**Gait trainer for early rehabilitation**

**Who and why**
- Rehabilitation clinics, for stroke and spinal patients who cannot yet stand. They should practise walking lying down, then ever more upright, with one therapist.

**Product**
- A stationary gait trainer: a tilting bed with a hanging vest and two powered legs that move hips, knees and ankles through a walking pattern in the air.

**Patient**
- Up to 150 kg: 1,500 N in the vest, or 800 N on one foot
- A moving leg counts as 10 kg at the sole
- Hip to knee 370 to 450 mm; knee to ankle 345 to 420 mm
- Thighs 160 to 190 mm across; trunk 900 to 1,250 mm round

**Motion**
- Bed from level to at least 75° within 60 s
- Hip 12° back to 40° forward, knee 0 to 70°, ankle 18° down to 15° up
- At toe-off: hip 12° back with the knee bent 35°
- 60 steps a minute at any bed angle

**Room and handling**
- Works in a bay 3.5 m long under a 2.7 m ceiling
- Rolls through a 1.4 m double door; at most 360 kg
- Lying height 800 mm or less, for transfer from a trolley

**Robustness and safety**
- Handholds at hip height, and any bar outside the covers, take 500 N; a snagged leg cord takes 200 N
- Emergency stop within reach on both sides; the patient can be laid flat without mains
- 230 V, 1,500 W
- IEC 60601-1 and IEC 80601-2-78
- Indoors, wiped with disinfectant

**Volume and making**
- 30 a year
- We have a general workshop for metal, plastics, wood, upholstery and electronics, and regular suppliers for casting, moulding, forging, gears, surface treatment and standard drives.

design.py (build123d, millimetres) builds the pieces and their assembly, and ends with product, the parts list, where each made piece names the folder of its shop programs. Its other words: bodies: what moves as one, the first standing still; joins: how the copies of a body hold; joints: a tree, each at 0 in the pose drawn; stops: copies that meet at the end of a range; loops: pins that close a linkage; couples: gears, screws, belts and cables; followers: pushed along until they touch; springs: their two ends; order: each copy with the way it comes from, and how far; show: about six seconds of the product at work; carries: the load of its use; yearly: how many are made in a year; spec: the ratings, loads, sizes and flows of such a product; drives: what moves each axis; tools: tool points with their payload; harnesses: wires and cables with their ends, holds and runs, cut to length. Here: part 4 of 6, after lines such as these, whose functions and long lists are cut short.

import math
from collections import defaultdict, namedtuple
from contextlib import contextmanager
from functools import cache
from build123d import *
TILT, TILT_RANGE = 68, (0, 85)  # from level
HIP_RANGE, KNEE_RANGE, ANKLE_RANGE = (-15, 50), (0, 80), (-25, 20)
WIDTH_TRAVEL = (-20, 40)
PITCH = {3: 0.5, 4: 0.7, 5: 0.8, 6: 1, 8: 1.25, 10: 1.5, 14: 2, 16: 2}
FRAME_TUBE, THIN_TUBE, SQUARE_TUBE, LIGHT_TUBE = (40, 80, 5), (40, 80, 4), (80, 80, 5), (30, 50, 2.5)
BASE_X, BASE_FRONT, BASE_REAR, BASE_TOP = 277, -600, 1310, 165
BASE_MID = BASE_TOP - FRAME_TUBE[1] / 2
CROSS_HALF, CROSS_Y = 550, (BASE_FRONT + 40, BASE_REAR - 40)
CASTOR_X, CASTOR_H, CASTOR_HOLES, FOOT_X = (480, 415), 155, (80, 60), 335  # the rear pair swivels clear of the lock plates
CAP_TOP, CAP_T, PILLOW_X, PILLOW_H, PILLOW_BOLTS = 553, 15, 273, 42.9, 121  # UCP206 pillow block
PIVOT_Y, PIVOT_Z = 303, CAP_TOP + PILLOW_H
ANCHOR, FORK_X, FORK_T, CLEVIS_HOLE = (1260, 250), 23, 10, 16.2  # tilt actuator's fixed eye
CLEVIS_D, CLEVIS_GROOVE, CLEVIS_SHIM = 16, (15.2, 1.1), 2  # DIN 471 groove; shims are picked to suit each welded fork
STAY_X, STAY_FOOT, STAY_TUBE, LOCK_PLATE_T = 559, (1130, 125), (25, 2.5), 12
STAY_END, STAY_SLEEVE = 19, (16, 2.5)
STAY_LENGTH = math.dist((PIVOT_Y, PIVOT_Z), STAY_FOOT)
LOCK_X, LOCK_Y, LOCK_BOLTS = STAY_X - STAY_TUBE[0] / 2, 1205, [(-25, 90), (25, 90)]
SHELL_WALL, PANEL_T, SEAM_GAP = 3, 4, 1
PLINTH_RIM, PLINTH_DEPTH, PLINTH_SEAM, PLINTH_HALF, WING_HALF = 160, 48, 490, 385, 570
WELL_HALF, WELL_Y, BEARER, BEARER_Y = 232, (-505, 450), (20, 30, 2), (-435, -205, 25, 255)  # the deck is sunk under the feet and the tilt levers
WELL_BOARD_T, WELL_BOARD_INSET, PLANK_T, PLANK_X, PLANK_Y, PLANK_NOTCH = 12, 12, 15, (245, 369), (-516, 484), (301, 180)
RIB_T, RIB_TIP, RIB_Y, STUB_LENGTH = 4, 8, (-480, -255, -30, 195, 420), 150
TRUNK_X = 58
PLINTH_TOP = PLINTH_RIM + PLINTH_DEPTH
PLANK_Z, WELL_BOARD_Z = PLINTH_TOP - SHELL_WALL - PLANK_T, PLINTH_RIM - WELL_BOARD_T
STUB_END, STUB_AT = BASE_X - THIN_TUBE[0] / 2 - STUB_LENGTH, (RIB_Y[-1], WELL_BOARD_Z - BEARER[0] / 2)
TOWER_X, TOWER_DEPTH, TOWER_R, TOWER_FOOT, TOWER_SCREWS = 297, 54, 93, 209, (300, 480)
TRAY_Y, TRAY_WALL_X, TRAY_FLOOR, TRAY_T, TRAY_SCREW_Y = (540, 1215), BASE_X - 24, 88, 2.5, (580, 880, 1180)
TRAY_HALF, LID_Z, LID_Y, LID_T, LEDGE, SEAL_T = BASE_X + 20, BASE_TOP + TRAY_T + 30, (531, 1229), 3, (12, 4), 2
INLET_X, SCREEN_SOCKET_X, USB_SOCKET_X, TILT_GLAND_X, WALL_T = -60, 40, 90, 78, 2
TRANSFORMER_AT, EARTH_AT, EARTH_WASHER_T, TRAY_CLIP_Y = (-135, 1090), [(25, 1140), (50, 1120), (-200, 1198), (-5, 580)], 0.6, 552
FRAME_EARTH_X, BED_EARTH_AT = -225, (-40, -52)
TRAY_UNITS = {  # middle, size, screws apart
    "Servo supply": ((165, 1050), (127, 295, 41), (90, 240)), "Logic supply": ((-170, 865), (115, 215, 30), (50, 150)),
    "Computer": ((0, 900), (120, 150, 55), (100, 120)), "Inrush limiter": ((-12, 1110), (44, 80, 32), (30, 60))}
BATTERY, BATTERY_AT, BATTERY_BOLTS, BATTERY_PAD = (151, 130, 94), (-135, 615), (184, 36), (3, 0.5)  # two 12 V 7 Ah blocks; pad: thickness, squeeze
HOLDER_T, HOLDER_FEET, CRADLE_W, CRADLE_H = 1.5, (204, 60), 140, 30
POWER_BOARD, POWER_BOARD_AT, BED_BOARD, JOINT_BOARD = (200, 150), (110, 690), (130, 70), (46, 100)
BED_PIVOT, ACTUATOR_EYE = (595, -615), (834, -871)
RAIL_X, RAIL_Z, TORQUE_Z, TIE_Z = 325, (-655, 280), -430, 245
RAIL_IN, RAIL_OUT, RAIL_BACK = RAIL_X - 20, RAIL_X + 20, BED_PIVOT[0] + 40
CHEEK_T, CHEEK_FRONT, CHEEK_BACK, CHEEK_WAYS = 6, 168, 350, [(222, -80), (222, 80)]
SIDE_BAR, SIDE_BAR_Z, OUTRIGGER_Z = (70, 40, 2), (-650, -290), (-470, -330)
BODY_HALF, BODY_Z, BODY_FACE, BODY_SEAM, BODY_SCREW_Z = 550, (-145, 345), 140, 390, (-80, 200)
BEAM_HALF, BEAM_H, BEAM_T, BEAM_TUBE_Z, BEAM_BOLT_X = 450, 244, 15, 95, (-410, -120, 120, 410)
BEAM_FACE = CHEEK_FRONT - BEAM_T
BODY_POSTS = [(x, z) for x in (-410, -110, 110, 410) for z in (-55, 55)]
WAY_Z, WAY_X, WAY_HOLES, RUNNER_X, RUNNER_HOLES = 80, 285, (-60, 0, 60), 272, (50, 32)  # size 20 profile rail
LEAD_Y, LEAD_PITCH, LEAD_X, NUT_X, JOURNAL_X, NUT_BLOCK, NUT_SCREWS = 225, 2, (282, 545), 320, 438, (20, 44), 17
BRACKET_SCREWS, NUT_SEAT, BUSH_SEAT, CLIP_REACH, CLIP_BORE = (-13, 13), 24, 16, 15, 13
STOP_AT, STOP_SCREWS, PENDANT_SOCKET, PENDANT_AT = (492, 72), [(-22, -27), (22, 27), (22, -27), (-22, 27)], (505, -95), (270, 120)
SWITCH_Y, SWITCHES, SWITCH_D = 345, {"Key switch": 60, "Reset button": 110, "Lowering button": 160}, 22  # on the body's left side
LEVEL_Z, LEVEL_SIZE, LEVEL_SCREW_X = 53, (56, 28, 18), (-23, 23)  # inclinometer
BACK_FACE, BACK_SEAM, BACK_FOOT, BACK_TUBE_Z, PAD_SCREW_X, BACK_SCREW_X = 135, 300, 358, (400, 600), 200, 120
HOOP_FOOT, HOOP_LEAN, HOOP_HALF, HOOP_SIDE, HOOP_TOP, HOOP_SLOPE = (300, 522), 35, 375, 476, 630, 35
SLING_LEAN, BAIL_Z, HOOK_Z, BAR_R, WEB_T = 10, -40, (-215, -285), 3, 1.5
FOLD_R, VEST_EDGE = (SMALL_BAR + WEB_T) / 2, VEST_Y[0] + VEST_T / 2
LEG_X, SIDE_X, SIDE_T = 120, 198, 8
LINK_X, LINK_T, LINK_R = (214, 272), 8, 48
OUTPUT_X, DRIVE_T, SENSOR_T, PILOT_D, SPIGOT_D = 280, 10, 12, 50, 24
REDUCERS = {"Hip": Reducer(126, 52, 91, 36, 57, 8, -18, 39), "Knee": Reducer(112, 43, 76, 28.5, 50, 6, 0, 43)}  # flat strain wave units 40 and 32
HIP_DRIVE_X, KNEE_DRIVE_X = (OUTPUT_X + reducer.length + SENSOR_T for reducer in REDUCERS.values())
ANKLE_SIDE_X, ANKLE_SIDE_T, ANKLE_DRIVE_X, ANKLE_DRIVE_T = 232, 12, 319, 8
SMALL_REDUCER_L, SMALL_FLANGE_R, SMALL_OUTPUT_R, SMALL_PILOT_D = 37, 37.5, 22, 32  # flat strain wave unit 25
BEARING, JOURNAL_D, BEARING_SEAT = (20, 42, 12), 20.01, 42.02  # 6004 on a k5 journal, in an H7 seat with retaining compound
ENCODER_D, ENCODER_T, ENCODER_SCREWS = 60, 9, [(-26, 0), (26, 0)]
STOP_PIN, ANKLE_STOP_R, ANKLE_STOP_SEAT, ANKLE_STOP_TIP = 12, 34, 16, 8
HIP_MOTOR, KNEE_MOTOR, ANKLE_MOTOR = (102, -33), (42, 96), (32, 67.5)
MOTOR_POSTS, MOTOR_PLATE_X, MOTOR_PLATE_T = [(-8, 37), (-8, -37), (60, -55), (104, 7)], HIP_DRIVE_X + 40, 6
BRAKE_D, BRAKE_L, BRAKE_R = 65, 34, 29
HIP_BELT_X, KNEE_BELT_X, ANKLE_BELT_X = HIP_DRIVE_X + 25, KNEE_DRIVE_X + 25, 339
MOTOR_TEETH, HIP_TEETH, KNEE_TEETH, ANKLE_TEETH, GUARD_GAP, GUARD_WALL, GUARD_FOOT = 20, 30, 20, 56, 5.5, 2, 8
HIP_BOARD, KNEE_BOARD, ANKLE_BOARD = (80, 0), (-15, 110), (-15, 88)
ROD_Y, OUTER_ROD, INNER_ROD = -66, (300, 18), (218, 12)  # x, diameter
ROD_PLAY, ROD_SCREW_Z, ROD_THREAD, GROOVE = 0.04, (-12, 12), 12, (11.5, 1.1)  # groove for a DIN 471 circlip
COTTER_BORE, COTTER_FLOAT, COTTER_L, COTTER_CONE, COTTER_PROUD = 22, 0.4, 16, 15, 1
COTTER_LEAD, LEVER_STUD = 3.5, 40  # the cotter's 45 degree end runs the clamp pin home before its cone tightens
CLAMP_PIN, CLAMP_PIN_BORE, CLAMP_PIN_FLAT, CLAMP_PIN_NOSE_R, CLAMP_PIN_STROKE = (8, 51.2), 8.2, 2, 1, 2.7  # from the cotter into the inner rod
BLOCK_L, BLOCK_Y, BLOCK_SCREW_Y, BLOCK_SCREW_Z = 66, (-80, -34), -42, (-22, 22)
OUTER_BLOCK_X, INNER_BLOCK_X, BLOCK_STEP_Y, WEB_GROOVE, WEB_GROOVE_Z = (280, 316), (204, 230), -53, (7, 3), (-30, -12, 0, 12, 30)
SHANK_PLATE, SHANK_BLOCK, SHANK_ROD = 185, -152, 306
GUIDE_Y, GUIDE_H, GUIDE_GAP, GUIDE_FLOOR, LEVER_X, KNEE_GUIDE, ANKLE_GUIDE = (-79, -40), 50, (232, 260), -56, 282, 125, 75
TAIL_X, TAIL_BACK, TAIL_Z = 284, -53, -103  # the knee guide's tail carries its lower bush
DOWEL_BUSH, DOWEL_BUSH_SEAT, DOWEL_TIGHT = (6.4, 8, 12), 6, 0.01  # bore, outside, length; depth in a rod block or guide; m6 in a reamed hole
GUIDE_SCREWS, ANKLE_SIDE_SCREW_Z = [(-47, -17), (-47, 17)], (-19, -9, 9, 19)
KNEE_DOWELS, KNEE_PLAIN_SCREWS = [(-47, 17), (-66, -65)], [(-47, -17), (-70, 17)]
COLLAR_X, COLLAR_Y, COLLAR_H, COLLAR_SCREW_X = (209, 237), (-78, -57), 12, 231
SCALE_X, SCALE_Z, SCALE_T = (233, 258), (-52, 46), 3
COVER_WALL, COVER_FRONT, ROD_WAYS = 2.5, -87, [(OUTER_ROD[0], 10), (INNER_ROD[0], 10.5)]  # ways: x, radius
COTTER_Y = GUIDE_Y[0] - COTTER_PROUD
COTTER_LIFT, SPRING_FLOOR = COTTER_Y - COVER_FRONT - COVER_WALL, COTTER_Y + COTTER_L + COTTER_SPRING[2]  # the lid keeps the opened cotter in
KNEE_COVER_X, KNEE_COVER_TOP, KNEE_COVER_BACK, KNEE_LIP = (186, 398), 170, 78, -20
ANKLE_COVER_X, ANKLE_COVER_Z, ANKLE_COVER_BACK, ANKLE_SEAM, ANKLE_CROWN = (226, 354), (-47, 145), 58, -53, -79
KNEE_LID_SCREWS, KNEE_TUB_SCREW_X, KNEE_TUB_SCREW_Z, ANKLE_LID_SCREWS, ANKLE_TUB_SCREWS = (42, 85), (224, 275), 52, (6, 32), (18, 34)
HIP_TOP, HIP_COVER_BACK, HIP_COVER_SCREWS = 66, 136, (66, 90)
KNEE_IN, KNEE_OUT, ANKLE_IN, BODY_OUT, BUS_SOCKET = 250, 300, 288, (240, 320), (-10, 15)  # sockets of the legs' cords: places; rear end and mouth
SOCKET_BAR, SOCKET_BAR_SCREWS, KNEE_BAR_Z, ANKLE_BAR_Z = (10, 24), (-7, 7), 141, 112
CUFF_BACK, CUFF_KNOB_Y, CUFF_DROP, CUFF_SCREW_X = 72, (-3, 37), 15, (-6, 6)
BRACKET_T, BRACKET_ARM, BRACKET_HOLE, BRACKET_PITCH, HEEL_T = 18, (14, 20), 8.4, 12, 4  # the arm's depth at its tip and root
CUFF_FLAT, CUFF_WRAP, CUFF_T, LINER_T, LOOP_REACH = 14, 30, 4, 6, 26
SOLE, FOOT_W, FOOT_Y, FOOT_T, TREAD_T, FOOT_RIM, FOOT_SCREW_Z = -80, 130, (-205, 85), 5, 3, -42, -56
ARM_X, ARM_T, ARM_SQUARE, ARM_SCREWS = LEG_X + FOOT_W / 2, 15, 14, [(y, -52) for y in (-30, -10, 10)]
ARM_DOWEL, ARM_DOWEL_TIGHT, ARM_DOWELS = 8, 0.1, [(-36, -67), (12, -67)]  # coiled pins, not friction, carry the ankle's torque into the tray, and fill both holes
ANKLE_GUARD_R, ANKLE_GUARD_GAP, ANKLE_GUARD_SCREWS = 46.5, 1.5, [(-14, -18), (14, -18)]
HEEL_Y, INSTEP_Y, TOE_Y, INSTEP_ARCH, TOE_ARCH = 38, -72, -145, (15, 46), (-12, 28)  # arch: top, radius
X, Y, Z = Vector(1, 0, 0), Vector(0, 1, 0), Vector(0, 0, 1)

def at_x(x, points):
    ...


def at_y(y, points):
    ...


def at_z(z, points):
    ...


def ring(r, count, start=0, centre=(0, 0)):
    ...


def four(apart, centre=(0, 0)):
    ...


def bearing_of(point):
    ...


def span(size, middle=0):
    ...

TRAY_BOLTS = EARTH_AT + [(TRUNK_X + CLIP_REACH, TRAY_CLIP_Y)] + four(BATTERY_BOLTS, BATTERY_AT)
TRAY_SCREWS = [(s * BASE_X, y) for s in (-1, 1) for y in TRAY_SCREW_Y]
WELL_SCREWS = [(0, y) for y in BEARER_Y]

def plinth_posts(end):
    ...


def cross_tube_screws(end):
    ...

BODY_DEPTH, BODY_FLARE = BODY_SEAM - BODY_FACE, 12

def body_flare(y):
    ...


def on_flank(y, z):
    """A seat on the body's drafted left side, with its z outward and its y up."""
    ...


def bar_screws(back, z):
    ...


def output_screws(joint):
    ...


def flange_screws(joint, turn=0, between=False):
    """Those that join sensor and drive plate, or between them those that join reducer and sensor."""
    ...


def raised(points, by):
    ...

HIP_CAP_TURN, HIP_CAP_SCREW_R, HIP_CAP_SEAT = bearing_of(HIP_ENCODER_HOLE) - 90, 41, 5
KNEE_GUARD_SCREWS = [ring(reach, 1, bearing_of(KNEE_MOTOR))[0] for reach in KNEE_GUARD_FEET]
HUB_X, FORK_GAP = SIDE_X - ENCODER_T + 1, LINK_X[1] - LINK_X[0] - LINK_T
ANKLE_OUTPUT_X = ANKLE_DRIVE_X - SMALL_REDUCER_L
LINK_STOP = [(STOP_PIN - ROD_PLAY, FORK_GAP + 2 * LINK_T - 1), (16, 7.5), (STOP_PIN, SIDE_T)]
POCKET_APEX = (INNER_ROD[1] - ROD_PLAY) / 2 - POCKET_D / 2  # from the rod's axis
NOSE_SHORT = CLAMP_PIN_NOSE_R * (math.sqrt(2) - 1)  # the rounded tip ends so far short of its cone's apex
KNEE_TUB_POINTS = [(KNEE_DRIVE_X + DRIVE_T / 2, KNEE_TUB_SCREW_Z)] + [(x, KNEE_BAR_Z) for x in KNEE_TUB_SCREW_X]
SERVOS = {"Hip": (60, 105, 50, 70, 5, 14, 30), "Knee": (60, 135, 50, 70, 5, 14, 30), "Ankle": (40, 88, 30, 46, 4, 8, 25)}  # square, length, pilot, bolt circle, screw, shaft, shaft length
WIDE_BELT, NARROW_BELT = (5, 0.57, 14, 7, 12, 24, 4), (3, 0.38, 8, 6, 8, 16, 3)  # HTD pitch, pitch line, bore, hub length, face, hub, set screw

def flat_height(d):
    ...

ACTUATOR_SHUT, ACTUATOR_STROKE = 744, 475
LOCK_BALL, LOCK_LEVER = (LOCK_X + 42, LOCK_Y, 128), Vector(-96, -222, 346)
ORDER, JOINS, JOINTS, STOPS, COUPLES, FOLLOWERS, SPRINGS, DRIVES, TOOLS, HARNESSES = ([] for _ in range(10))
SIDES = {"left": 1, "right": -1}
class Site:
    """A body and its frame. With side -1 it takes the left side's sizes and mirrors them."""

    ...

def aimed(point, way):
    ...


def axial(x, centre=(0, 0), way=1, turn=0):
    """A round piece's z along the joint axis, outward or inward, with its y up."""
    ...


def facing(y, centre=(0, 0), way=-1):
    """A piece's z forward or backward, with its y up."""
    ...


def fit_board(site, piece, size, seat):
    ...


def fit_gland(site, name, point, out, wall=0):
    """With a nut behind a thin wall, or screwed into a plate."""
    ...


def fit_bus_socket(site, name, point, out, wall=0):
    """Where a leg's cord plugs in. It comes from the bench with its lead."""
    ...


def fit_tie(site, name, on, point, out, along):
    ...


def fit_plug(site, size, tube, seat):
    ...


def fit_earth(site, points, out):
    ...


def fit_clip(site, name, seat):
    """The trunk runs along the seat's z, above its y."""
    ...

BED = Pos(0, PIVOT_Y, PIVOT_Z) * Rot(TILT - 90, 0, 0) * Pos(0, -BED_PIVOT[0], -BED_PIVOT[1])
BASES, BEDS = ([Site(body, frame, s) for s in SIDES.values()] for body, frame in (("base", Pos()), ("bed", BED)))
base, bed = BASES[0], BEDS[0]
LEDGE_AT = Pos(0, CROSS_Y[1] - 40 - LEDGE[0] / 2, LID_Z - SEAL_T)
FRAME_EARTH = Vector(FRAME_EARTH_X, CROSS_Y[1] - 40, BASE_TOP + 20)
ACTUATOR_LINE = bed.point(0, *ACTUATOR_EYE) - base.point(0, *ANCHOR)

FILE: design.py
ACTUATOR = Pos(0, *ANCHOR) * Rot(ACTUATOR_LINE.get_angle(Z), 0, 0)

def fit_base():
    tubes = [base.put("Front cross tube", Pos(0, CROSS_Y[0], BASE_TOP + 20), None)]
    rails = [s.put("Base rail", Pos(BASE_X, 0, 0), -Z, joins=("weld", tubes[0])) for s in BASES]
    tubes.append(base.put("Rear cross tube", Pos(0, CROSS_Y[1], BASE_TOP + 20), Z, joins=("weld", *rails)))
    panel = base.put("Inlet panel", Pos(), Y, 120, joins=("weld", *rails))
    base.put("Bulkhead", Pos(0, TRAY_Y[0] - 2), Z, 120, joins=("weld", *rails))
    bearers = [base.put("Deck bearer", Pos(0, y, WELL_BOARD_Z - BEARER[0] / 2), Z, joins=("weld", *rails)) for y in BEARER_Y]
    base.put("Lid ledge", LEDGE_AT * Pos(0, 0, -LEDGE[1]), -Y, joins=("weld", tubes[1]))
    stubs = [s.put("Deck stub", Pos(STUB_END + STUB_LENGTH / 2, *STUB_AT), Z, joins=("weld", rail)) for s, rail in zip(BASES, rails)]
    for s, rail in zip(BASES, rails):
        upright = s.put("Upright", Pos(BASE_X, PIVOT_Y), Z, joins=("weld", rail))
        s.put("Upright cap", Pos(PILLOW_X, PIVOT_Y, CAP_TOP - CAP_T), Z, joins=("weld", upright))
        for turn, way in ((0, Y), (180, -Y)):
            s.put("Gusset", Pos(BASE_X, PIVOT_Y, BASE_TOP) * Rot(0, 0, turn) * Pos(0, 40), way, joins=("weld", upright, rail))
        for y in RIB_Y:
            s.put("Deck rib", Pos(0, y) * Rot(0, 0, 180 * (s.side < 0)), Z, 80, joins=("weld", rail))
        s.put("Anchor lug", Pos(FORK_X, 0, 0), Z, joins=("weld", tubes[1]))
        s.put("Lock plate", Pos(LOCK_X - LOCK_PLATE_T / 2, 0, 0), -Z, joins=("weld", tubes[1]))
        for piece, y, tube in zip(("Castor plate", "Rear castor plate"), CROSS_Y, tubes):
            plate = s.put(piece, Pos(0, y, (CASTOR_H + BASE_TOP) / 2), -Z, flip=True, joins=("weld", tube))
            if y == CROSS_Y[0]:
                s.put("Weld nut M16", aimed((FOOT_X, y, CASTOR_H), -Z), -Z, joins=("weld", plate))
    for s, rail, stub in zip(BASES, rails, stubs):
        fit_plug(s, "80x40x4", rail, facing(BASE_FRONT, (BASE_X, BASE_MID)))
        fit_plug(s, "30x20", stub, axial(STUB_END, STUB_AT, -1, 90))
        for x, y, tube, plug, turn in zip(CASTOR_X, CROSS_Y, tubes, ("80x40x4", "80x40x5"), (180, 0)):
            fit_plug(s, plug, tube, axial(CROSS_HALF, (y, BASE_TOP + 20), turn=90))
            s.step([s.copy(piece, Pos(x, y, CASTOR_H) * Rot(0, 0, turn)) for piece in ("Castor fork", "Castor wheel")], -Z)
            s.screws("Cap screw M8x12", at_z(CASTOR_H - 3, four(CASTOR_HOLES, (x, y))), -Z)
        with s.group(f"levelling foot of {rail}", -Z):
            s.put("Levelling foot", Pos(FOOT_X, CROSS_Y[0]), None)
            s.put("Jam nut M16", aimed((FOOT_X, CROSS_Y[0], CASTOR_H - 13), -Z), Z)
    with base.group("electrics", Z, 200):
        tray = base.put("Electrical tray", Pos(), None)
        for name, (middle, _, apart) in TRAY_UNITS.items():
            base.put(name, Pos(*middle, TRAY_FLOOR), Z)
            base.screws("Button screw M4x8", at_z(TRAY_FLOOR - TRAY_T, four(apart, middle)), -Z)
        base.put("Isolating transformer", Pos(*TRANSFORMER_AT, TRAY_FLOOR), Z)
        base.screws("Cap screw M8x20", at_z(TRAY_FLOOR - TRAY_T, [TRANSFORMER_AT]), -Z)
        fit_battery()
        fit_earth(base, at_z(TRAY_FLOOR, EARTH_AT), Z)
        fit_clip(base, "tray clip", Pos(TRUNK_X, TRAY_CLIP_Y, TRAY_FLOOR) * Rot(90, 0, 0))
        base.screws("Lock nut M5", at_z(TRAY_FLOOR - TRAY_T, TRAY_BOLTS), -Z)
        for name, x, y in (("inlet", 0, 1200), ("mains", 30, 1045), ("servo", 81, 930), ("middle", -86, 940), ("logic", -86, 805), ("screen", 75, 1170), ("CAN", -16, 690)):
            fit_tie(base, f"{name} tie", tray, (x, y, TRAY_FLOOR), Z, Y)
        for k in range(1, 6):
            fit_tie(base, f"tilt {k} tie", tray, (TRAY_WALL_X - TRAY_T / 2, 500 + 135 * k, BASE_TOP - 16), -X, Y)
        fit_board(base, "Power board", POWER_BOARD, Pos(*POWER_BOARD_AT, TRAY_FLOOR))
    base.screws("Standoff M5x30", at_z(BASE_TOP + TRAY_T, TRAY_SCREWS), Z)
    fit_gland(base, "tilt gland", (TILT_GLAND_X, CROSS_Y[1], BASE_TOP + FRAME_TUBE[0]), Z)
    for piece, x in (("Mains inlet", INLET_X), ("Screen socket", SCREEN_SOCKET_X), ("USB socket", USB_SOCKET_X)):
        base.put(piece, facing(BASE_REAR + WALL_T, (x, BASE_MID), 1), Y, joins=("snap", panel))
    fit_earth(base, [FRAME_EARTH], -Y)
    fit_deck(bearers)
    for s in BASES:
        s.put("Tower panel", Pos(TOWER_X + PANEL_T / 2, PIVOT_Y), X)
        s.screws("Button screw M5x10", [(TOWER_X + PANEL_T, PIVOT_Y, z) for z in TOWER_SCREWS], X)


def fit_battery():
    seat = Pos(*BATTERY_AT, TRAY_FLOOR + HOLDER_T)
    base.put("Battery cradle", seat, Z)
    base.put("Battery", seat, Z)
    with base.group("battery strap", Z, 110):
        strap = base.put("Battery strap", seat, None)
        base.put("Battery pad", seat * Pos(0, 0, BATTERY[2] - BATTERY_PAD[1]), -Z, 100, joins=("glue", strap))
    base.screws("Button screw M5x16", at_z(TRAY_FLOOR + 2 * HOLDER_T, four(BATTERY_BOLTS, BATTERY_AT)), Z)


def fit_deck(bearers):
    for bearer, point in zip(bearers, at_z(WELL_BOARD_Z, WELL_SCREWS)):
        base.put("Rivet nut M5", Pos(point), Z, 15, joins=("crimp", bearer))
    base.put("Well board", Pos(0, 0, WELL_BOARD_Z), Z)
    base.screws("Standoff M5x25", at_z(BASE_TOP, plinth_posts(0)), Z)
    for s in BASES:
        s.put("Ledge plank", Pos(0, 0, PLANK_Z + PLANK_T / 2), X, 130, flip=True)
    base.put("Front base cover", Pos(0, 0, PLINTH_RIM), Z, 420)
    base.screws("Button screw M5x25", at_z(PLINTH_TOP, plinth_posts(0)) + at_z(PLINTH_RIM + SHELL_WALL, WELL_SCREWS), Z)
    base.screws("Button screw M5x10", at_z(PLINTH_TOP, cross_tube_screws(0)), Z)


def fit_tray_lid():
    base.put("Lid seal", LEDGE_AT, [Z * 12, X * 650], joins=("glue", "Lid ledge-1"))
    with base.group("tray lid", [Z * 2, X * 650]):
        lid = base.put("Tray lid", Pos(0, 0, LID_Z), None)
        base.put("Seam strip", Pos(0, sum(LID_Y) / 2, LID_Z + LID_T), Z, joins=("glue", lid))
    base.screws("Button screw M5x10", at_z(LID_Z + LID_T, TRAY_SCREWS), Z)


def fit_bed_frame():
    with base.group("bed frame", Z, 160):
        torque = bed.put("Torque tube", Pos(0, BED_PIVOT[0], TORQUE_Z), None)
        rails = [s.put("Bed rail", Pos(RAIL_X, BED_PIVOT[0]), X, joins=("weld", torque)) for s in BEDS]
        bed.put("Tie tube", Pos(0, RAIL_BACK - 25, TIE_Z), Y, joins=("weld", *rails))
        cheeks = [s.put("Cheek", Pos(RAIL_IN - CHEEK_T / 2, 0, 0), -Y, joins=("weld", rail)) for s, rail in zip(BEDS, rails)]
        for z in (-BEAM_TUBE_Z, BEAM_TUBE_Z):
            bed.put("Beam tube", Pos(0, CHEEK_FRONT + 15, z), -Y, joins=("weld", *cheeks))
        for z in BACK_TUBE_Z:
            bed.put("Back tube", Pos(0, CHEEK_FRONT - 15, z), -Y, joins=("weld", *cheeks))
            bed.put("Back tube", Pos(0, CHEEK_BACK + 15, z), Y, joins=("weld", *cheeks))
        for s, rail, cheek in zip(BEDS, rails, cheeks):
            s.put("Tilt lever", Pos(FORK_X, 0, 0), Y, 100, joins=("weld", torque))
            s.put("Hoop socket", axial(RAIL_IN - CHEEK_T, HOOP_FOOT, turn=HOOP_LEAN), X, joins=("weld", cheek))
            s.put("Tilt pin", axial(RAIL_OUT + 4, BED_PIVOT, -1), X, 120, joins=("weld", rail))
            for z in OUTRIGGER_Z:
                s.put("Outrigger", axial(RAIL_OUT, (BED_PIVOT[0], z)), X, joins=("weld", rail))
        for s, ground, rail in zip(BEDS, BASES, rails):
            for z, turn in zip(RAIL_Z, (180, 0)):
                fit_plug(s, "80x40x5", rail, Pos(RAIL_X, BED_PIVOT[0], z) * Rot(turn, 0, 0))
            for k, z in enumerate((-BEAM_TUBE_Z, BEAM_TUBE_Z), 1):
                fit_plug(s, "50x30", f"Beam tube-{k}", axial(BEAM_HALF, (CHEEK_FRONT + 15, z)))
            s.step([ground.copy("Pillow block", Pos(PILLOW_X, PIVOT_Y, PIVOT_Z)), s.copy("Pillow block ring", axial(PILLOW_X, BED_PIVOT))], -X)
            s.screws("Set screw M6x6", [(PILLOW_X - 18.5, BED_PIVOT[0], BED_PIVOT[1] + 21)], Z)
    bed.joint("tilt", "hinge", base, (0, *BED_PIVOT), range=[a - TILT for a in TILT_RANGE])
    for s in BASES:
        s.screws("Washer M14", [(PILLOW_X, y, CAP_TOP + 17) for y in span(PILLOW_BOLTS, PIVOT_Y)], Z, 70)
        s.screws("Cap screw M14x35", [(PILLOW_X, y, CAP_TOP + 19.5) for y in span(PILLOW_BOLTS, PIVOT_Y)], Z, 70)
    fit_clip(bed, "tube clip", Pos(TRUNK_X, RAIL_BACK, TORQUE_Z))
    case, rod, out = Site("tilt actuator", ACTUATOR), Site("tilt rod", ACTUATOR), ACTUATOR_LINE.length - ACTUATOR_SHUT
    base.step([case.copy("Tilt actuator", Pos()), rod.copy("Tilt actuator rod", Pos(0, 0, ACTUATOR_LINE.length))], [Plane(ACTUATOR).y_dir * 120, Y * 400])
    case.joint("actuator swing", "hinge", base)
    rod.joint("actuator stroke", "slide", case, axis=ACTUATOR_LINE.normalized(), range=[-out, ACTUATOR_STROKE - out])
    # 10 kN on the shortest lever, 254 mm with the bed upright, where the heaviest patient asks 6 kN
    DRIVES.append({"joint": "tilt", "by": ["Tilt actuator-1", "Tilt actuator rod-1"], "rated": 2500, "peak": 2500, "speed": 2.1, "brake": True})
    for s, eye in ((base, ANCHOR), (bed, ACTUATOR_EYE)):
        pin = s.put("Clevis pin", axial(-FORK_X - FORK_T / 2, eye), -X, 68)
        s.put("Clevis shim", axial(FORK_X + FORK_T / 2, eye), X, 10)
        s.put("Clevis circlip", axial(FORK_X + FORK_T / 2 + CLEVIS_SHIM + 0.15, eye), X, 8, joins=("snap", pin))
    for hand, s, ground in zip(SIDES, BEDS, BASES):
        ground.screws("Standoff M5x12", [(BASE_X - 20, PIVOT_Y, z) for z in TOWER_SCREWS], -X)
        ground.put("Tower cover", axial(TOWER_X - SEAM_GAP, (PIVOT_Y, 0), -1), -X, 80)
        ground.screws("Button screw M5x10", [(TOWER_X - SEAM_GAP - TOWER_DEPTH, PIVOT_Y, z) for z in TOWER_SCREWS], -X)
        bar = s.put(f"Side bar {hand}", Pos(STAY_X, BED_PIVOT[0]), X, 80)
        fit_plug(s, "70x40", bar, Pos(STAY_X, BED_PIVOT[0], SIDE_BAR_Z[1]))
        s.screws("Cap screw M10x25", [(STAY_X + SIDE_BAR[0] / 2, BED_PIVOT[0], z) for z in OUTRIGGER_Z], X)


def fit_locks_and_stays():
    inner, outer = span(SIDE_BAR[0], STAY_X)
    for hand, s, ground in zip(SIDES, BEDS, BASES):
        ground.step([ground.copy("Floor lock", axial(LOCK_X, (LOCK_Y, 0))), ground.copy("Floor lock lever", aimed(LOCK_BALL, LOCK_LEVER))], X)
        ground.screws("Cap screw M8x25", [(LOCK_X - LOCK_PLATE_T, LOCK_Y + y, z) for y, z in LOCK_BOLTS], -X)
        lie = Plane((STAY_X, PIVOT_Y, PIVOT_Z), X, (0, STAY_FOOT[0] - PIVOT_Y, STAY_FOOT[1] - PIVOT_Z)).location
        with s.group(f"{hand} stay", -Z):
            stay = ground.put("Stay", lie, None)
            for z, turn in ((-STAY_END, 180), (STAY_LENGTH + STAY_END, 0)):
                fit_plug(ground, "25", stay, lie * Pos(0, 0, z) * Rot(turn, 0, 0))
            s.put("Stay sleeve", axial(STAY_X, BED_PIVOT), X)
            ground.put("Stay foot sleeve", axial(LOCK_X, STAY_FOOT), X)
        for piece, lift in (("Washer M10", 0.2), ("Cap screw M10x40", 2.2)):
            ground.screws(piece, [(LOCK_X + STAY_TUBE[0] + lift, *STAY_FOOT)], X)
        s.screws("Cap screw M10x90", [(outer, *BED_PIVOT)], X)
        s.put("Lock nut M10", axial(inner, BED_PIVOT, -1), -X, 25)


def fit_width_slide(hand, s, hip):
    for z in (-WAY_Z, WAY_Z):
        s.put("Profile rail", facing(BEAM_FACE, (WAY_X, z)), -Y)
        s.screws("Cap screw M5x20", [(WAY_X + x, BEAM_FACE - 9, z) for x in WAY_HOLES], -Y)
        hip.put("Runner block", facing(BEAM_FACE, (RUNNER_X, z)), X, 155)
    line, (near, far) = (LEAD_Y, 0), span(NUT_BLOCK[0], JOURNAL_X)
    spindle = Site(f"{hand} width screw", BED, s.side)
    with s.group(f"{hand} width screw", Y, 60):
        bracket = hip.put("Nut bracket", Pos(NUT_X, 0, 0), None)
        nut, screw = hip.copy("Lead nut", axial(NUT_X + NUT_BLOCK[0] / 2, line)), spindle.copy("Lead screw", axial(0, line))
        hip.step([nut, screw], X)
        hip.screws("Cap screw M4x16", [(NUT_X + NUT_BLOCK[0] / 2 + 6, LEAD_Y + y, 0) for y in (-NUT_SCREWS, NUT_SCREWS)], X)
        bush = s.put("Flanged bush", axial(near, line), X, 125)
        s.put("Screw bearing", Pos(JOURNAL_X, 0, 0), X, 125, joins=("press", bush))
        spindle.put("Shaft collar", axial(far + 0.55, line), X, 100)
        spindle.screws("Set screw M4x5", [(far + 6.55, LEAD_Y, 10.98)], Z)
    s.screws("Cap screw M6x25", [(JOURNAL_X, BEAM_FACE, z) for z in BRACKET_SCREWS], -Y)
    hip.joint(f"{hand} width", "slide", s, (RUNNER_X, BEAM_FACE, 0), s.way(X), range=WIDTH_TRAVEL, holds_by=[nut, screw])
    spindle.joint(f"{hand} width screw", "hinge", s, (JOURNAL_X, *line), s.way(-X), range=[360 * t / LEAD_PITCH for t in WIDTH_TRAVEL])
    COUPLES.append({"follows": f"{hand} width", "drive": f"{hand} width screw", "ratio": LEAD_PITCH / 360, "between": [nut, screw], "unit": True})
    STOPS.extend({"joint": f"{hand} width", "at": t, "between": [bracket, "Hip beam-1"]} for t in WIDTH_TRAVEL)


def fit_body():
    """Hip beam, width slides and front shell. Gives each side's hip unit."""
    hips = [Site(f"{hand} hip unit", BED, side) for hand, side in SIDES.items()]
    with bed.group("hip beam", -Y, 120):
        bed.put("Hip beam", Pos(0, CHEEK_FRONT), None)
        fit_earth(bed, at_y(CHEEK_FRONT, [BED_EARTH_AT]), Y)
        fit_board(bed, "Bed board", BED_BOARD, facing(CHEEK_FRONT, way=1))
        bed.put("Inclinometer", facing(CHEEK_FRONT, (0, LEVEL_Z), 1), Y)
        bed.screws("Button screw M4x12", [(x, CHEEK_FRONT + 4, LEVEL_Z) for x in LEVEL_SCREW_X], Y)
        for hand, s, hip in zip(SIDES, BEDS, hips):
            fit_width_slide(hand, s, hip)
    bed.screws("Cap screw M8x16", [(x, CHEEK_FRONT + LIGHT_TUBE[2], z) for x in BEAM_BOLT_X for z in (-BEAM_TUBE_Z, BEAM_TUBE_Z)], Y, LIGHT_TUBE[0])
    rear = CHEEK_FRONT + LIGHT_TUBE[0]
    fit_tie(bed, "pendant tie", "Beam tube-1", (375, rear, -BEAM_TUBE_Z), Y, X)
    for k, s in enumerate(BEDS, 1):
        for name, x, tube, z in (("knee", 150, 1, -BEAM_TUBE_Z), ("inner stop", 145, 2, BEAM_TUBE_Z), ("middle stop", 250, 2, BEAM_TUBE_Z), ("outer stop", 385, 2, BEAM_TUBE_Z)):
            fit_tie(s, f"{name} tie", f"Beam tube-{tube}", (x, rear, z), Y, X)
        fit_tie(s, "hip tie", "Hip beam-1", (115, CHEEK_FRONT, 10), Y, X)
        for way in CHEEK_WAYS[k - 1:]:
            s.put("Grommet", axial(RAIL_IN - CHEEK_T, way), -X, 15, joins=("snap", f"Cheek-{k}"))
    bed.screws("Standoff M5x10", at_y(BEAM_FACE, BODY_POSTS), -Y)
    with bed.group("body front", -Y, 300):
        shell = bed.put("Body front shell", facing(BODY_SEAM), None)
        for s in BEDS:
            fit_bus_socket(s, "body", BODY_SOCKET, BODY_DOWN, SHELL_WALL)
        for piece, z in SWITCHES.items():
            seat = on_flank(SWITCH_Y, z)
            bed.put(piece, seat.location, seat.z_dir, 40)
            bed.put("Switch nut", aimed(seat.offset(-SHELL_WALL).origin, -seat.z_dir), -seat.z_dir, 40)
        dock = bed.put("Pendant dock", PENDANT, X, joins=("glue", shell))
    bed.screws("Button screw M5x10", at_y(BODY_FACE, BODY_POSTS), -Y)
    with bed.group("pendant", X):
        pendant = bed.put("Pendant", PENDANT * Pos(0, 0, 2), None)
        magnet = bed.put("Pendant magnet", PENDANT * Pos(0, 0, 2), -Plane(PENDANT).z_dir, joins=("glue", pendant))
    JOINS.append([magnet, dock, "magnet"])
    return hips


BODY_SOCKET, BODY_DOWN = Vector(*BODY_OUT, BODY_Z[0] - body_flare(BODY_OUT[1])), Vector(0, -BODY_FLARE, -BODY_DEPTH).normalized()
PENDANT = on_flank(*PENDANT_AT).location


def fit_reducer(name, joint, near, far, plate_x):
    """Reducer and torque sensor, bolted to the drive plate."""
    turn = REDUCERS[joint].turn
    with near.group(f"{name} drive", X, 110):
        parts = [s.copy(f"{joint} reducer {part}", axial(OUTPUT_X)) for s, part in ((spinning(name, near)[0], "input"), (far, "output"))]
        near.step(parts + [near.copy(f"{joint} reducer", axial(OUTPUT_X, turn=turn))], None)
        near.put(f"{joint} torque sensor", axial(plate_x - SENSOR_T, turn=turn), X, 90)
        near.screws("Cap screw M5x16", at_x(plate_x - 5.5, flange_screws(joint, turn, between=True)), X)
        near.put(f"{joint} drive plate", Pos(plate_x + DRIVE_T / 2, 0, 0), X, 70)
        near.screws("Cap screw M5x20", at_x(plate_x + DRIVE_T, flange_screws(joint, turn)), X)
    return parts


def fit_pulley(site, belt, teeth, x, centre, way, come=X):
    """A pulley whose teeth are centred on x, with its hub inboard (way 1) or outboard."""
    _, _, bore, hub_l, face, _, screw = belt
    back = x - way * (hub_l + 1 + face / 2)
    pulley = site.put(f"Pulley {belt[0]}M {teeth} teeth", axial(back, centre, way), come, 50)
    site.screws(f"Set screw M{screw}x{screw + 1}", [(back + way * hub_l / 2, centre[0], centre[1] + flat_height(bore) + screw + 1)], Z, 25)
    return pulley


def fit_servo(joint, near, rotor, x, centre, way):
    parts = [near.copy(f"{joint} servo", axial(x, centre, way)), rotor.copy(f"{joint} servo shaft", axial(x, centre, way))]
    near.step(parts, X * -way, 32)
    return parts


def servo_screws(joint, x, centre):
    return at_x(x, ring(SERVOS[joint][3] / 2, 4, 45, centre))


def fit_bearing(near, far, plate, x, encoder_x, way):
    """The 6004 in a side plate and the encoder on its face. Gives the bearing's inner ring."""
    outer, inner = near.copy("Bearing outer ring", axial(x)), far.copy("Bearing inner ring", axial(x))
    near.step([outer, inner], X * -way, 15)
    JOINS.append([outer, plate, "glue"])
    seat = axial(encoder_x, way=way)
    near.step([near.copy("Encoder", seat), Site(far.body, near.frame, near.side).copy("Encoder rotor", seat)], X * way, 15)
    near.screws("Cap screw M3x12", at_x(encoder_x + way * (ENCODER_T - 3.5), ENCODER_SCREWS), X * way)
    return inner


def lock_encoder(near, far, x):
    Site(far.body, near.frame, near.side).screws("Set screw M3x4", [(x, 0, -JOURNAL_D / 2 - 4)], -Z, 20)


def fit_socket_bar(site, joint, back, z, sockets, faces):
    """faces: x of each plate's outer face, and the way out of it."""
    with site.group(f"{site.body} sockets", Y):
        site.put(f"{joint} socket bar", Pos(0, back - COVER_WALL, z), None, flip=True)
        for name, x in sockets.items():
            fit_bus_socket(site, name, (x, back - COVER_WALL, z), Y)
    for x, out in faces:
        site.screws("Cap screw M4x16", at_x(x, bar_screws(back, z)), out)


def fit_dowels(site, seat, points, out):
    JOINS.extend([dowel, seat, "press"] for dowel in site.screws("Dowel bush", points, out))


def fit_guide_screws(site, x, points, length):
    site.screws("Washer M6", at_x(x, points), X)
    site.screws(f"Cap screw M6x{length}", at_x(x + 1.6, points), X)


def fit_rod(site, piece, x, face, block_z, turn, travel, **more):
    """face: x of the rod block's face that its cross screws bear on."""
    rod = site.put(piece, Pos(x, ROD_Y, block_z + BLOCK_L / 2) * Rot(180, 0, turn), -Z, travel, **more)
    site.screws("Button screw M5x16", [(face, ROD_Y, block_z + z) for z in ROD_SCREW_Z], X if face > x else -X)
    return rod


def fit_fork(name, joint, link, near, far, block_z, board):
    """The link's two plates on their hub, its rod blocks and outer rod, and the side plate that carries the hub's inner end."""
    outer = far.put(f"Outer {link.lower()} plate", Pos(LINK_X[1] + LINK_T / 2, 0, 0), -Z, 80)
    drum = far.put(f"{joint} hub", axial(HUB_X), -X, 20)
    plate = far.put(f"Inner {link.lower()} plate", Pos(LINK_X[0] + LINK_T / 2, 0, 0), -X, 40)
    far.screws("Cap screw M6x75", at_x(LINK_X[0], output_screws(joint)), -X)
    pin = far.put("Stop pin", axial(LINK_X[0] + LINK_STOP[0][1], (0, -REDUCERS[joint].stop_r), -1), -X, 70, joins=("glue", plate))
    bolts = [(BLOCK_SCREW_Y, block_z + z) for z in BLOCK_SCREW_Z]
    if link == "Thigh":
        far.put("Thigh web", Pos(LINK_X[1] - FORK_GAP / 2, BLOCK_SCREW_Y, block_z), -Y)
    else:
        far.step([far.copy("Shank spacer", axial(LINK_X[0] + LINK_T, p)) for p in bolts], -Y)
    for which, face, sunk, out, bolt in (("Outer", OUTER_BLOCK_X[1], 7, X, 50), ("Inner", INNER_BLOCK_X[0], 0, -X, 30)):
        seat = (OUTER_BLOCK_X[0] if which == "Outer" else LINK_X[0]) + out.X * (DOWEL_BUSH_SEAT - 1 - DOWEL_BUSH[2])
        fit_dowels(far, outer if which == "Outer" else plate, at_x(seat, bolts), out)  # these, not friction, carry the link's moment
        far.put(f"{which} rod block", Pos(0, 0, block_z), out, 30, flip=True)
        far.screws(f"Cap screw M6x{bolt}", at_x(face - sunk, bolts), out)
    fit_rod(far, f"Outer {link.lower()} rod", OUTER_ROD[0], OUTER_BLOCK_X[1], block_z, -90, 70)
    with near.group(f"{name} side plate", -X, 40):
        side = near.put(f"{joint} side plate", Pos(SIDE_X + SIDE_T / 2, 0, 0), None)
        inner = fit_bearing(near, far, side, SIDE_X, SIDE_X, -1)
        fit_board(near, "Joint board", JOINT_BOARD, axial(SIDE_X + SIDE_T, board))
    JOINS.append([inner, drum, "press"])
    lock_encoder(near, far, SIDE_X - ENCODER_T / 2)
    return [pin, side]


def fit_guide(hand, link, near, far, block_z, guide_z, travel):
    """The next drive's guide with its bushes, clamp pin and dowels, slid up the outer rod. The inner rod follows through it, with its pockets toward the pin."""
    piece, foot, end, dowels = (f"Knee guide {hand}", TAIL_Z, KNEE_DRIVE_X, KNEE_DOWELS) if link == "thigh" else ("Ankle guide", -GUIDE_H / 2, ANKLE_DRIVE_X, GUIDE_SCREWS)
    bolt = Site(f"{hand} {link} clamp pin", far.frame, far.side)
    with far.group(f"{hand} {link} guide", -Z, 300):
        guide = far.put(piece, Pos(0, 0, guide_z), None, flip=link == "shank")
        for z, out in ((GUIDE_H / 2, Z), (foot, -Z)):
            far.put("Slide bush", aimed((OUTER_ROD[0], ROD_Y, guide_z + z), out), out, 15, joins=("press", guide))
        pin = bolt.put("Clamp pin", axial(INNER_ROD[0] + POCKET_APEX + NOSE_SHORT, (ROD_Y, guide_z)), -X, 75)  # greased
    rod = fit_rod(near, f"Inner {link} rod", INNER_ROD[0], INNER_BLOCK_X[0], block_z, 0 if near.side > 0 else 180, 300, aside={pin: far.way(X * CLAMP_PIN_STROKE)})
    clip = near.put("Circlip", near.frame.inverse() * far.frame * Pos(INNER_ROD[0], ROD_Y, guide_z + GUIDE_H / 2 - travel[0]), -Y, 20, joins=("snap", rod))
    fit_dowels(far, guide, at_x(end - DOWEL_BUSH_SEAT + 1, raised(dowels, guide_z)), X)  # these, not friction, carry the drive's reaction
    STOPS.append({"joint": f"{hand} {link} length", "at": travel[0], "between": [guide, clip]})
    return guide, rod, pin


def fit_cotter(hand, link, far, guide_z):
    wedge = Site(f"{hand} {link} cotter", far.frame, far.side)
    spring = far.put("Cotter spring", facing(SPRING_FLOOR, (LEVER_X, guide_z)), -Y, 30)
    SPRINGS.append({"copy": spring, "from": [far.body, far.point(LEVER_X, SPRING_FLOOR, guide_z)], "to": [wedge.body, far.point(LEVER_X, COTTER_Y + COTTER_L, guide_z)]})
    return wedge.put("Cotter", facing(COTTER_Y, (LEVER_X, guide_z), 1), -Y, 20)


def fit_scale(hand, link, near, far, guide, rod, collar_z, travel):
    on, buffer = Site(near.body, far.frame, near.side), None
    if link == "thigh":  # catches knee, shank and foot if the lever is opened with the bed raised
        buffer = on.put("Stop buffer", Pos(INNER_ROD[0], ROD_Y, collar_z + COLLAR_H / 2), -Z, 120, joins=("press", rod))
    collar = on.put("Stop collar", Pos(0, 0, collar_z), -Z, 100, flip=True)
    on.put(f"{link.title()} scale {hand}", Pos(0, COLLAR_Y[0]), -Z, 100)
    on.screws("Button screw M4x25", [(INNER_ROD[0], COLLAR_Y[0] - SCALE_T, collar_z)], -Y)
    on.screws("Button screw M4x10", [(COLLAR_SCREW_X, COLLAR_Y[0] - SCALE_T, collar_z)], -Y)
    STOPS.append({"joint": f"{hand} {link} length", "at": travel[1], "between": [guide, buffer or collar]})


def fit_lever(hand, link, near, far, parts, guide_z, travel, turn):
    """The cotter bars the clamp pin's way out of its pocket. Only with the lever wound open can the pocket's flank push the pin back, and the link slide."""
    name, (rod, pin, cotter, lid), opened = f"{hand} {link}", parts, 360 * COTTER_LIFT / PITCH[8]
    handle, wedge, bolt = (Site(f"{name} {part}", far.frame, far.side) for part in ("lever", "cotter", "clamp pin"))
    lever = handle.put("Clamping lever", facing(COTTER_Y, (LEVER_X, guide_z)) * Rot(0, 0, turn), -Y, LEVER_STUD + 13)
    middle, off = (LEVER_X, ROD_Y, guide_z), 360 * math.ceil((COTTER_Y + LEVER_STUD - SPRING_FLOOR) / PITCH[8])
    handle.joint(handle.body, "screw", far, middle, far.way(-Y), pitch=PITCH[8], range=[0, off], holds_by=[lever, cotter], comes_out=True)
    wedge.joint(wedge.body, "slide", far, middle, far.way(-Y), range=[0, COTTER_LIFT])
    bolt.joint(bolt.body, "slide", far, middle, far.way(X), range=[0, CLAMP_PIN_STROKE], after={handle.body: opened}, holds_by=[cotter, pin])
    far.joint(f"{name} length", "slide", near, (OUTER_ROD[0], ROD_Y, guide_z), far.way(-Z), range=travel, after={handle.body: opened, bolt.body: CLAMP_PIN_STROKE}, holds_by=[pin, rod])
    FOLLOWERS.append({"joint": wedge.body, "between": [cotter, lever], "toward": 1})
    for site, at, between in ((wedge, 0, [cotter, pin]), (wedge, COTTER_LIFT, [cotter, lid]), (bolt, 0, [pin, rod]), (bolt, CLAMP_PIN_STROKE, [pin, cotter])):
        STOPS.append({"joint": site.body, "at": at, "between": between})


def link_drive(name, sites, sense, limits, angle, motor, ratio, parts, rating):
    """The joint, its reducer's input and its rotor, what couples them, and the pin that stops it.

    rating: the motor's rated torque through belt and reducer at 70 %; the peak that the drive's current limit allows; the speed at the motor's top 4000 rpm.
    """
    (near, far, wave, rotor), (gears, pulleys, belt, servo, stop) = sites, parts
    far.joint(name, "hinge", near, (OUTPUT_X, 0, 0), X * sense, range=[a - angle for a in limits])
    wave.joint(f"{name} input", "hinge", near, (OUTPUT_X + 35, 0, 0), X * sense)
    rotor.joint(f"{name} rotor", "hinge", near, (KNEE_DRIVE_X, *motor), X * sense)
    STOPS.extend({"joint": name, "at": a - angle, "between": stop} for a in limits)
    COUPLES.append({"follows": f"{name} input", "drive": name, "ratio": -ratio, "between": gears, "unit": True})
    COUPLES.append({"follows": f"{name} rotor", "drive": f"{name} input", "between": pulleys, "belt": belt})
    DRIVES.append({"joint": name, "by": servo, **dict(zip(("rated", "peak", "speed"), rating)), "brake": True})


def spinning(name, near):
    return Site(f"{name} input", near.frame, near.side), Site(f"{name} rotor", near.frame, near.side)


def fit_cuff(link, site, cuff, length):
    z = CUFF_DROP - length
    seat = Pos(cuff.x, CUFF_BACK, z)
    with site.group(f"{site.body} cuff", Y, 80):
        site.put("Cuff bracket", Pos(0, 0, z), None, flip=True)
        strap = site.put(f"{link} strap", seat, -Y)
        shell = site.put(f"{link} cuff", seat, [-Y * 5, Z * 100])
        site.screws("Button screw M5x16", [(cuff.x + x, CUFF_BACK - CUFF_T, z) for x in CUFF_SCREW_X], -Y)
        site.put(f"{link} liner", seat, [-Y * 10, Z * 100], joins=("glue", shell))
        site.put(f"{link} strap loop", seat * Pos(0, -cuff.front - WEB_T / 2 - FOLD_R), None, joins=("tie", strap), in_place="threaded")
        for turn in (0, 180):
            site.put(f"{link} hook tab", seat * Rot(0, turn, 0), Z, 90, joins=("sew", strap))
    site.screws("Washer M8", [(OUTPUT_X, y, z) for y in CUFF_KNOB_Y], X)
    site.step([site.copy("Cuff knob", axial(OUTPUT_X + 1.6, (y, z))) for y in CUFF_KNOB_Y], X, 72)

def fit_hip_motor(name, hip, thigh, angle, gears, stop):
    wave, rotor = spinning(name, hip)
    driven = fit_pulley(wave, WIDE_BELT, HIP_TEETH, HIP_BELT_X, (0, 0), 1)
    hip.screws("Standoff M5x30", at_x(HIP_DRIVE_X + DRIVE_T, MOTOR_POSTS), X)
    belt = hip.put("Hip belt", Pos(HIP_BELT_X, 0, 0), X)
    hip.put("Hip belt guard", Pos((HIP_DRIVE_X + DRIVE_T + MOTOR_PLATE_X) / 2, 0, 0), X)
    with hip.group(f"{name} motor", X):
        hip.put("Hip motor plate", Pos(MOTOR_PLATE_X + MOTOR_PLATE_T / 2, 0, 0), None)
        servo = fit_servo("Hip", hip, rotor, MOTOR_PLATE_X + MOTOR_PLATE_T, HIP_MOTOR, -1)
        driver = fit_pulley(rotor, WIDE_BELT, MOTOR_TEETH, HIP_BELT_X, HIP_MOTOR, -1, -X)
        hip.put("Nut plate", axial(MOTOR_PLATE_X, HIP_MOTOR, -1), -X, 30)
        hip.screws("Cap screw M5x20", servo_screws("Hip", MOTOR_PLATE_X + MOTOR_PLATE_T + 9, HIP_MOTOR), X)  # tightened once the belt is taut
    hip.screws("Cap screw M5x16", at_x(MOTOR_PLATE_X + MOTOR_PLATE_T, MOTOR_POSTS), X)
    brake = [s.copy(piece, axial(MOTOR_PLATE_X + MOTOR_PLATE_T)) for s, piece in ((hip, "Hip brake"), (wave, "Hip brake disc"))]
    hip.step(brake, X)
    for piece, lift in (("Large washer M4", 9), ("Lock washer M4", 10), ("Cap screw M4x10", 11.8)):  # they keep the disc on its flat, and come off for a change of belt
        wave.screws(piece, [(MOTOR_PLATE_X + MOTOR_PLATE_T + lift, 0, 0)], X, BRAKE_L)
    hip.screws("Cap screw M3x40", at_x(MOTOR_PLATE_X + MOTOR_PLATE_T + BRAKE_L, ring(BRAKE_R, 3, 90)), X)
    link_drive(name, (hip, thigh, wave, rotor), -1, HIP_RANGE, angle, HIP_MOTOR, 160, (gears, [driver, driven], belt, servo, stop), (213, 260, 100))


def fit_knee(name, knee, shank, angle):
    wave, rotor = spinning(name, knee)
    gears = fit_reducer(name, "Knee", knee, shank, KNEE_DRIVE_X)
    fit_guide_screws(knee, KNEE_DRIVE_X + DRIVE_T, raised(KNEE_DOWELS + KNEE_PLAIN_SCREWS, KNEE_GUIDE), 30)
    servo = fit_servo("Knee", knee, rotor, KNEE_DRIVE_X, KNEE_MOTOR, 1)
    knee.screws("Cap screw M5x16", servo_screws("Knee", KNEE_DRIVE_X + DRIVE_T, KNEE_MOTOR), X)
    stop = fit_fork(name, "Knee", "Shank", knee, shank, SHANK_BLOCK, KNEE_BOARD)
    knee.screws("Cap screw M6x20", at_x(SIDE_X, raised(GUIDE_SCREWS, KNEE_GUIDE)), -X)
    fit_socket_bar(knee, "Knee", KNEE_COVER_BACK, KNEE_BAR_Z, {"knee in": KNEE_IN, "knee out": KNEE_OUT}, [(SIDE_X, -X), (KNEE_DRIVE_X + DRIVE_T, X)])
    driver = fit_pulley(rotor, WIDE_BELT, MOTOR_TEETH, KNEE_BELT_X, KNEE_MOTOR, 1)
    belt = knee.put("Knee belt", Pos(KNEE_BELT_X, 0, 0), X)
    driven = fit_pulley(wave, WIDE_BELT, KNEE_TEETH, KNEE_BELT_X, (0, 0), -1)
    knee.put("Knee belt guard", axial(KNEE_DRIVE_X + DRIVE_T, turn=bearing_of(KNEE_MOTOR) - 90), X)
    knee.screws("Button screw M4x16", at_x(KNEE_DRIVE_X + DRIVE_T + GUARD_FOOT, KNEE_GUARD_SCREWS), X)
    link_drive(name, (knee, shank, wave, rotor), 1, KNEE_RANGE, angle, KNEE_MOTOR, 100, (gears, [driver, driven], belt, servo, stop), (88, 200, 240))


def fit_ankle(name, ankle, foot, angle):
    wave, rotor = spinning(name, ankle)
    ankle.put("Ankle drive plate", Pos(ANKLE_DRIVE_X + ANKLE_DRIVE_T / 2, 0, 0), X)
    fit_guide_screws(ankle, ANKLE_DRIVE_X + ANKLE_DRIVE_T, raised(GUIDE_SCREWS, ANKLE_GUIDE), 25)
    gears = [s.copy(f"Ankle reducer{part}", axial(ANKLE_OUTPUT_X)) for s, part in ((wave, " input"), (foot, " output"), (ankle, ""))]
    ankle.step(gears, -X, 40)
    ankle.screws("Cap screw M4x16", at_x(ANKLE_DRIVE_X + ANKLE_DRIVE_T, ring(SMALL_FLANGE_R, 6)), X)
    servo = fit_servo("Ankle", ankle, rotor, ANKLE_DRIVE_X, ANKLE_MOTOR, 1)
    ankle.screws("Cap screw M4x16", servo_screws("Ankle", ANKLE_DRIVE_X + ANKLE_DRIVE_T, ANKLE_MOTOR), X)
    spindle = foot.put("Ankle shaft", axial(ARM_X + 0.5), -X, 10)
    foot.screws("Cap screw M5x16", at_x(ANKLE_OUTPUT_X - 8, ring(SMALL_OUTPUT_R, 6)), -X)
    with ankle.group(f"{name} side plate", -X, 75):
        plate = ankle.put("Ankle side plate", Pos(ANKLE_SIDE_X + ANKLE_SIDE_T / 2, 0, 0), None)
        inner = fit_bearing(ankle, foot, plate, ANKLE_SIDE_X, ANKLE_SIDE_X + ANKLE_SIDE_T, 1)
        fit_board(ankle, "Joint board", JOINT_BOARD, axial(ANKLE_SIDE_X + ANKLE_SIDE_T, ANKLE_BOARD))
    JOINS.append([inner, spindle, "press"])
    lock_encoder(ankle, foot, ANKLE_SIDE_X + ANKLE_SIDE_T + ENCODER_T / 2)
    ankle.screws("Cap screw M5x25", [(ANKLE_SIDE_X + ANKLE_SIDE_T / 2, GUIDE_FLOOR, ANKLE_GUIDE + z) for z in ANKLE_SIDE_SCREW_Z], -Y)
    fit_socket_bar(ankle, "Ankle", ANKLE_COVER_BACK, ANKLE_BAR_Z, {"ankle in": ANKLE_IN}, [(ANKLE_DRIVE_X + ANKLE_DRIVE_T, X)])
    driver = fit_pulley(rotor, NARROW_BELT, MOTOR_TEETH, ANKLE_BELT_X, ANKLE_MOTOR, 1)
    belt = ankle.put("Ankle belt", Pos(ANKLE_BELT_X, 0, 0), X)
    driven = fit_pulley(wave, NARROW_BELT, ANKLE_TEETH, ANKLE_BELT_X, (0, 0), -1)
    with foot.group(f"{name} arm", -X, 20):
        arm = foot.put("Foot arm", Pos(ARM_X + ARM_T / 2, 0, 0), None)
        pin = foot.put("Ankle stop pin", axial(ARM_X, (0, -ANKLE_STOP_R)), X, 20, joins=("glue", arm))
        dowels = [foot.put("Foot dowel", axial(ARM_X - FOOT_T, dowel), -X, 25, joins=("press", arm)) for dowel in ARM_DOWELS]
        foot.put("Ankle guard", axial(ARM_X + ARM_T), X, 50)
        foot.screws("Cap screw M3x12", at_x(ARM_X + ARM_T + COVER_WALL, ANKLE_GUARD_SCREWS), X)
    foot.screws("Large washer M6", [(ARM_X, 0, 0)], -X)
    foot.screws("Button screw M6x16", [(ARM_X - 1.6, 0, 0)], -X)
    link_drive(name, (ankle, foot, wave, rotor), -1, ANKLE_RANGE, angle, ANKLE_MOTOR, 100, (gears[:2], [driver, driven], belt, servo, [pin, plate]), (62, 110, 85))
    return dowels


def fit_foot(foot, dowels):
    tray = foot.put("Foot tray", Pos(LEG_X, 0, 0), -X, 20, joins=("press", *dowels))  # its three screws draw it on
    foot.screws("Button screw M6x20", at_x(ARM_X - FOOT_T, ARM_SCREWS), -X)
    tread = foot.put("Tread", Pos(LEG_X, 0, 0), -Y, joins=("glue", tray))
    foot.put("Heel cup", Pos(LEG_X, 0), Y, 35)
    for name, y, (top, _) in (("Instep", INSTEP_Y, INSTEP_ARCH), ("Toe", TOE_Y, TOE_ARCH)):
        halves = []
        for turn in (0, 180):
            halves.append(foot.put(f"{name} strap", Pos(LEG_X, y) * Rot(0, 0, turn), Z, 35))
            foot.put(f"{name} hook tab", Pos(LEG_X, y) * Rot(0, 0, turn), -Y, 52, joins=("sew", halves[-1]))
        foot.put("Foot strap loop", Pos(LEG_X, y, top + FOLD_R) * Rot(90, 0, 0), None, joins=("tie", *halves), in_place="threaded")
    for y, t, screw in ((HEEL_Y, HEEL_T, 10), (INSTEP_Y, WEB_T, 8), (TOE_Y, WEB_T, 8)):
        for out in (-1, 1):
            foot.screws("Large washer M5", [(LEG_X + out * (FOOT_W / 2 + t), y, FOOT_SCREW_Z)], X * out)
            foot.screws(f"Button screw M5x{screw}", [(LEG_X + out * (FOOT_W / 2 + t + 1.2), y, FOOT_SCREW_Z)], X * out)
    TOOLS.append({"on": tread, "at": foot.point(LEG_X, -40, SOLE), "payload_kg": 10})


def fit_leg_covers(hand, knee, ankle):
    knee.put(f"Knee cover {hand}", Pos(), Y, 150)
    knee.screws("Button screw M4x10", at_y(KNEE_COVER_BACK, KNEE_TUB_POINTS), Y)
    ankle.put(f"Ankle cover {hand}", Pos(), Y, 125)
    ankle.screws("Button screw M4x10", [(ANKLE_DRIVE_X + ANKLE_DRIVE_T / 2, ANKLE_COVER_BACK, z) for z in ANKLE_TUB_SCREWS], Y)


def fit_lids(hand, hip, knee, ankle):
    hip.put("Hip cap", axial(SIDE_X, way=-1, turn=HIP_CAP_TURN), -X, 20)
    hip.screws("Cap screw M3x12", at_x(SIDE_X - HIP_CAP_SEAT, ring(HIP_CAP_SCREW_R, 2, HIP_CAP_TURN)), -X, 10)
    hip.put(f"Hip cover {hand}", Pos(), X, 300)
    hip.screws("Button screw M4x10", [(HIP_DRIVE_X + DRIVE_T / 2, y, HIP_TOP + COVER_WALL) for y in HIP_COVER_SCREWS], Z)
    knee_lid = knee.put(f"Knee lid {hand}", Pos(), -Y, 80)
    knee.screws("Button screw M4x10", [(KNEE_DRIVE_X + DRIVE_T / 2, COVER_FRONT, z) for z in KNEE_LID_SCREWS], -Y)
    ankle_lid = ankle.put(f"Ankle lid {hand}", Pos(), -Y)
    ankle.screws("Button screw M4x10", [(ANKLE_DRIVE_X + ANKLE_DRIVE_T / 2, ANKLE_CROWN, z) for z in ANKLE_LID_SCREWS], -Y)
    return knee_lid, ankle_lid
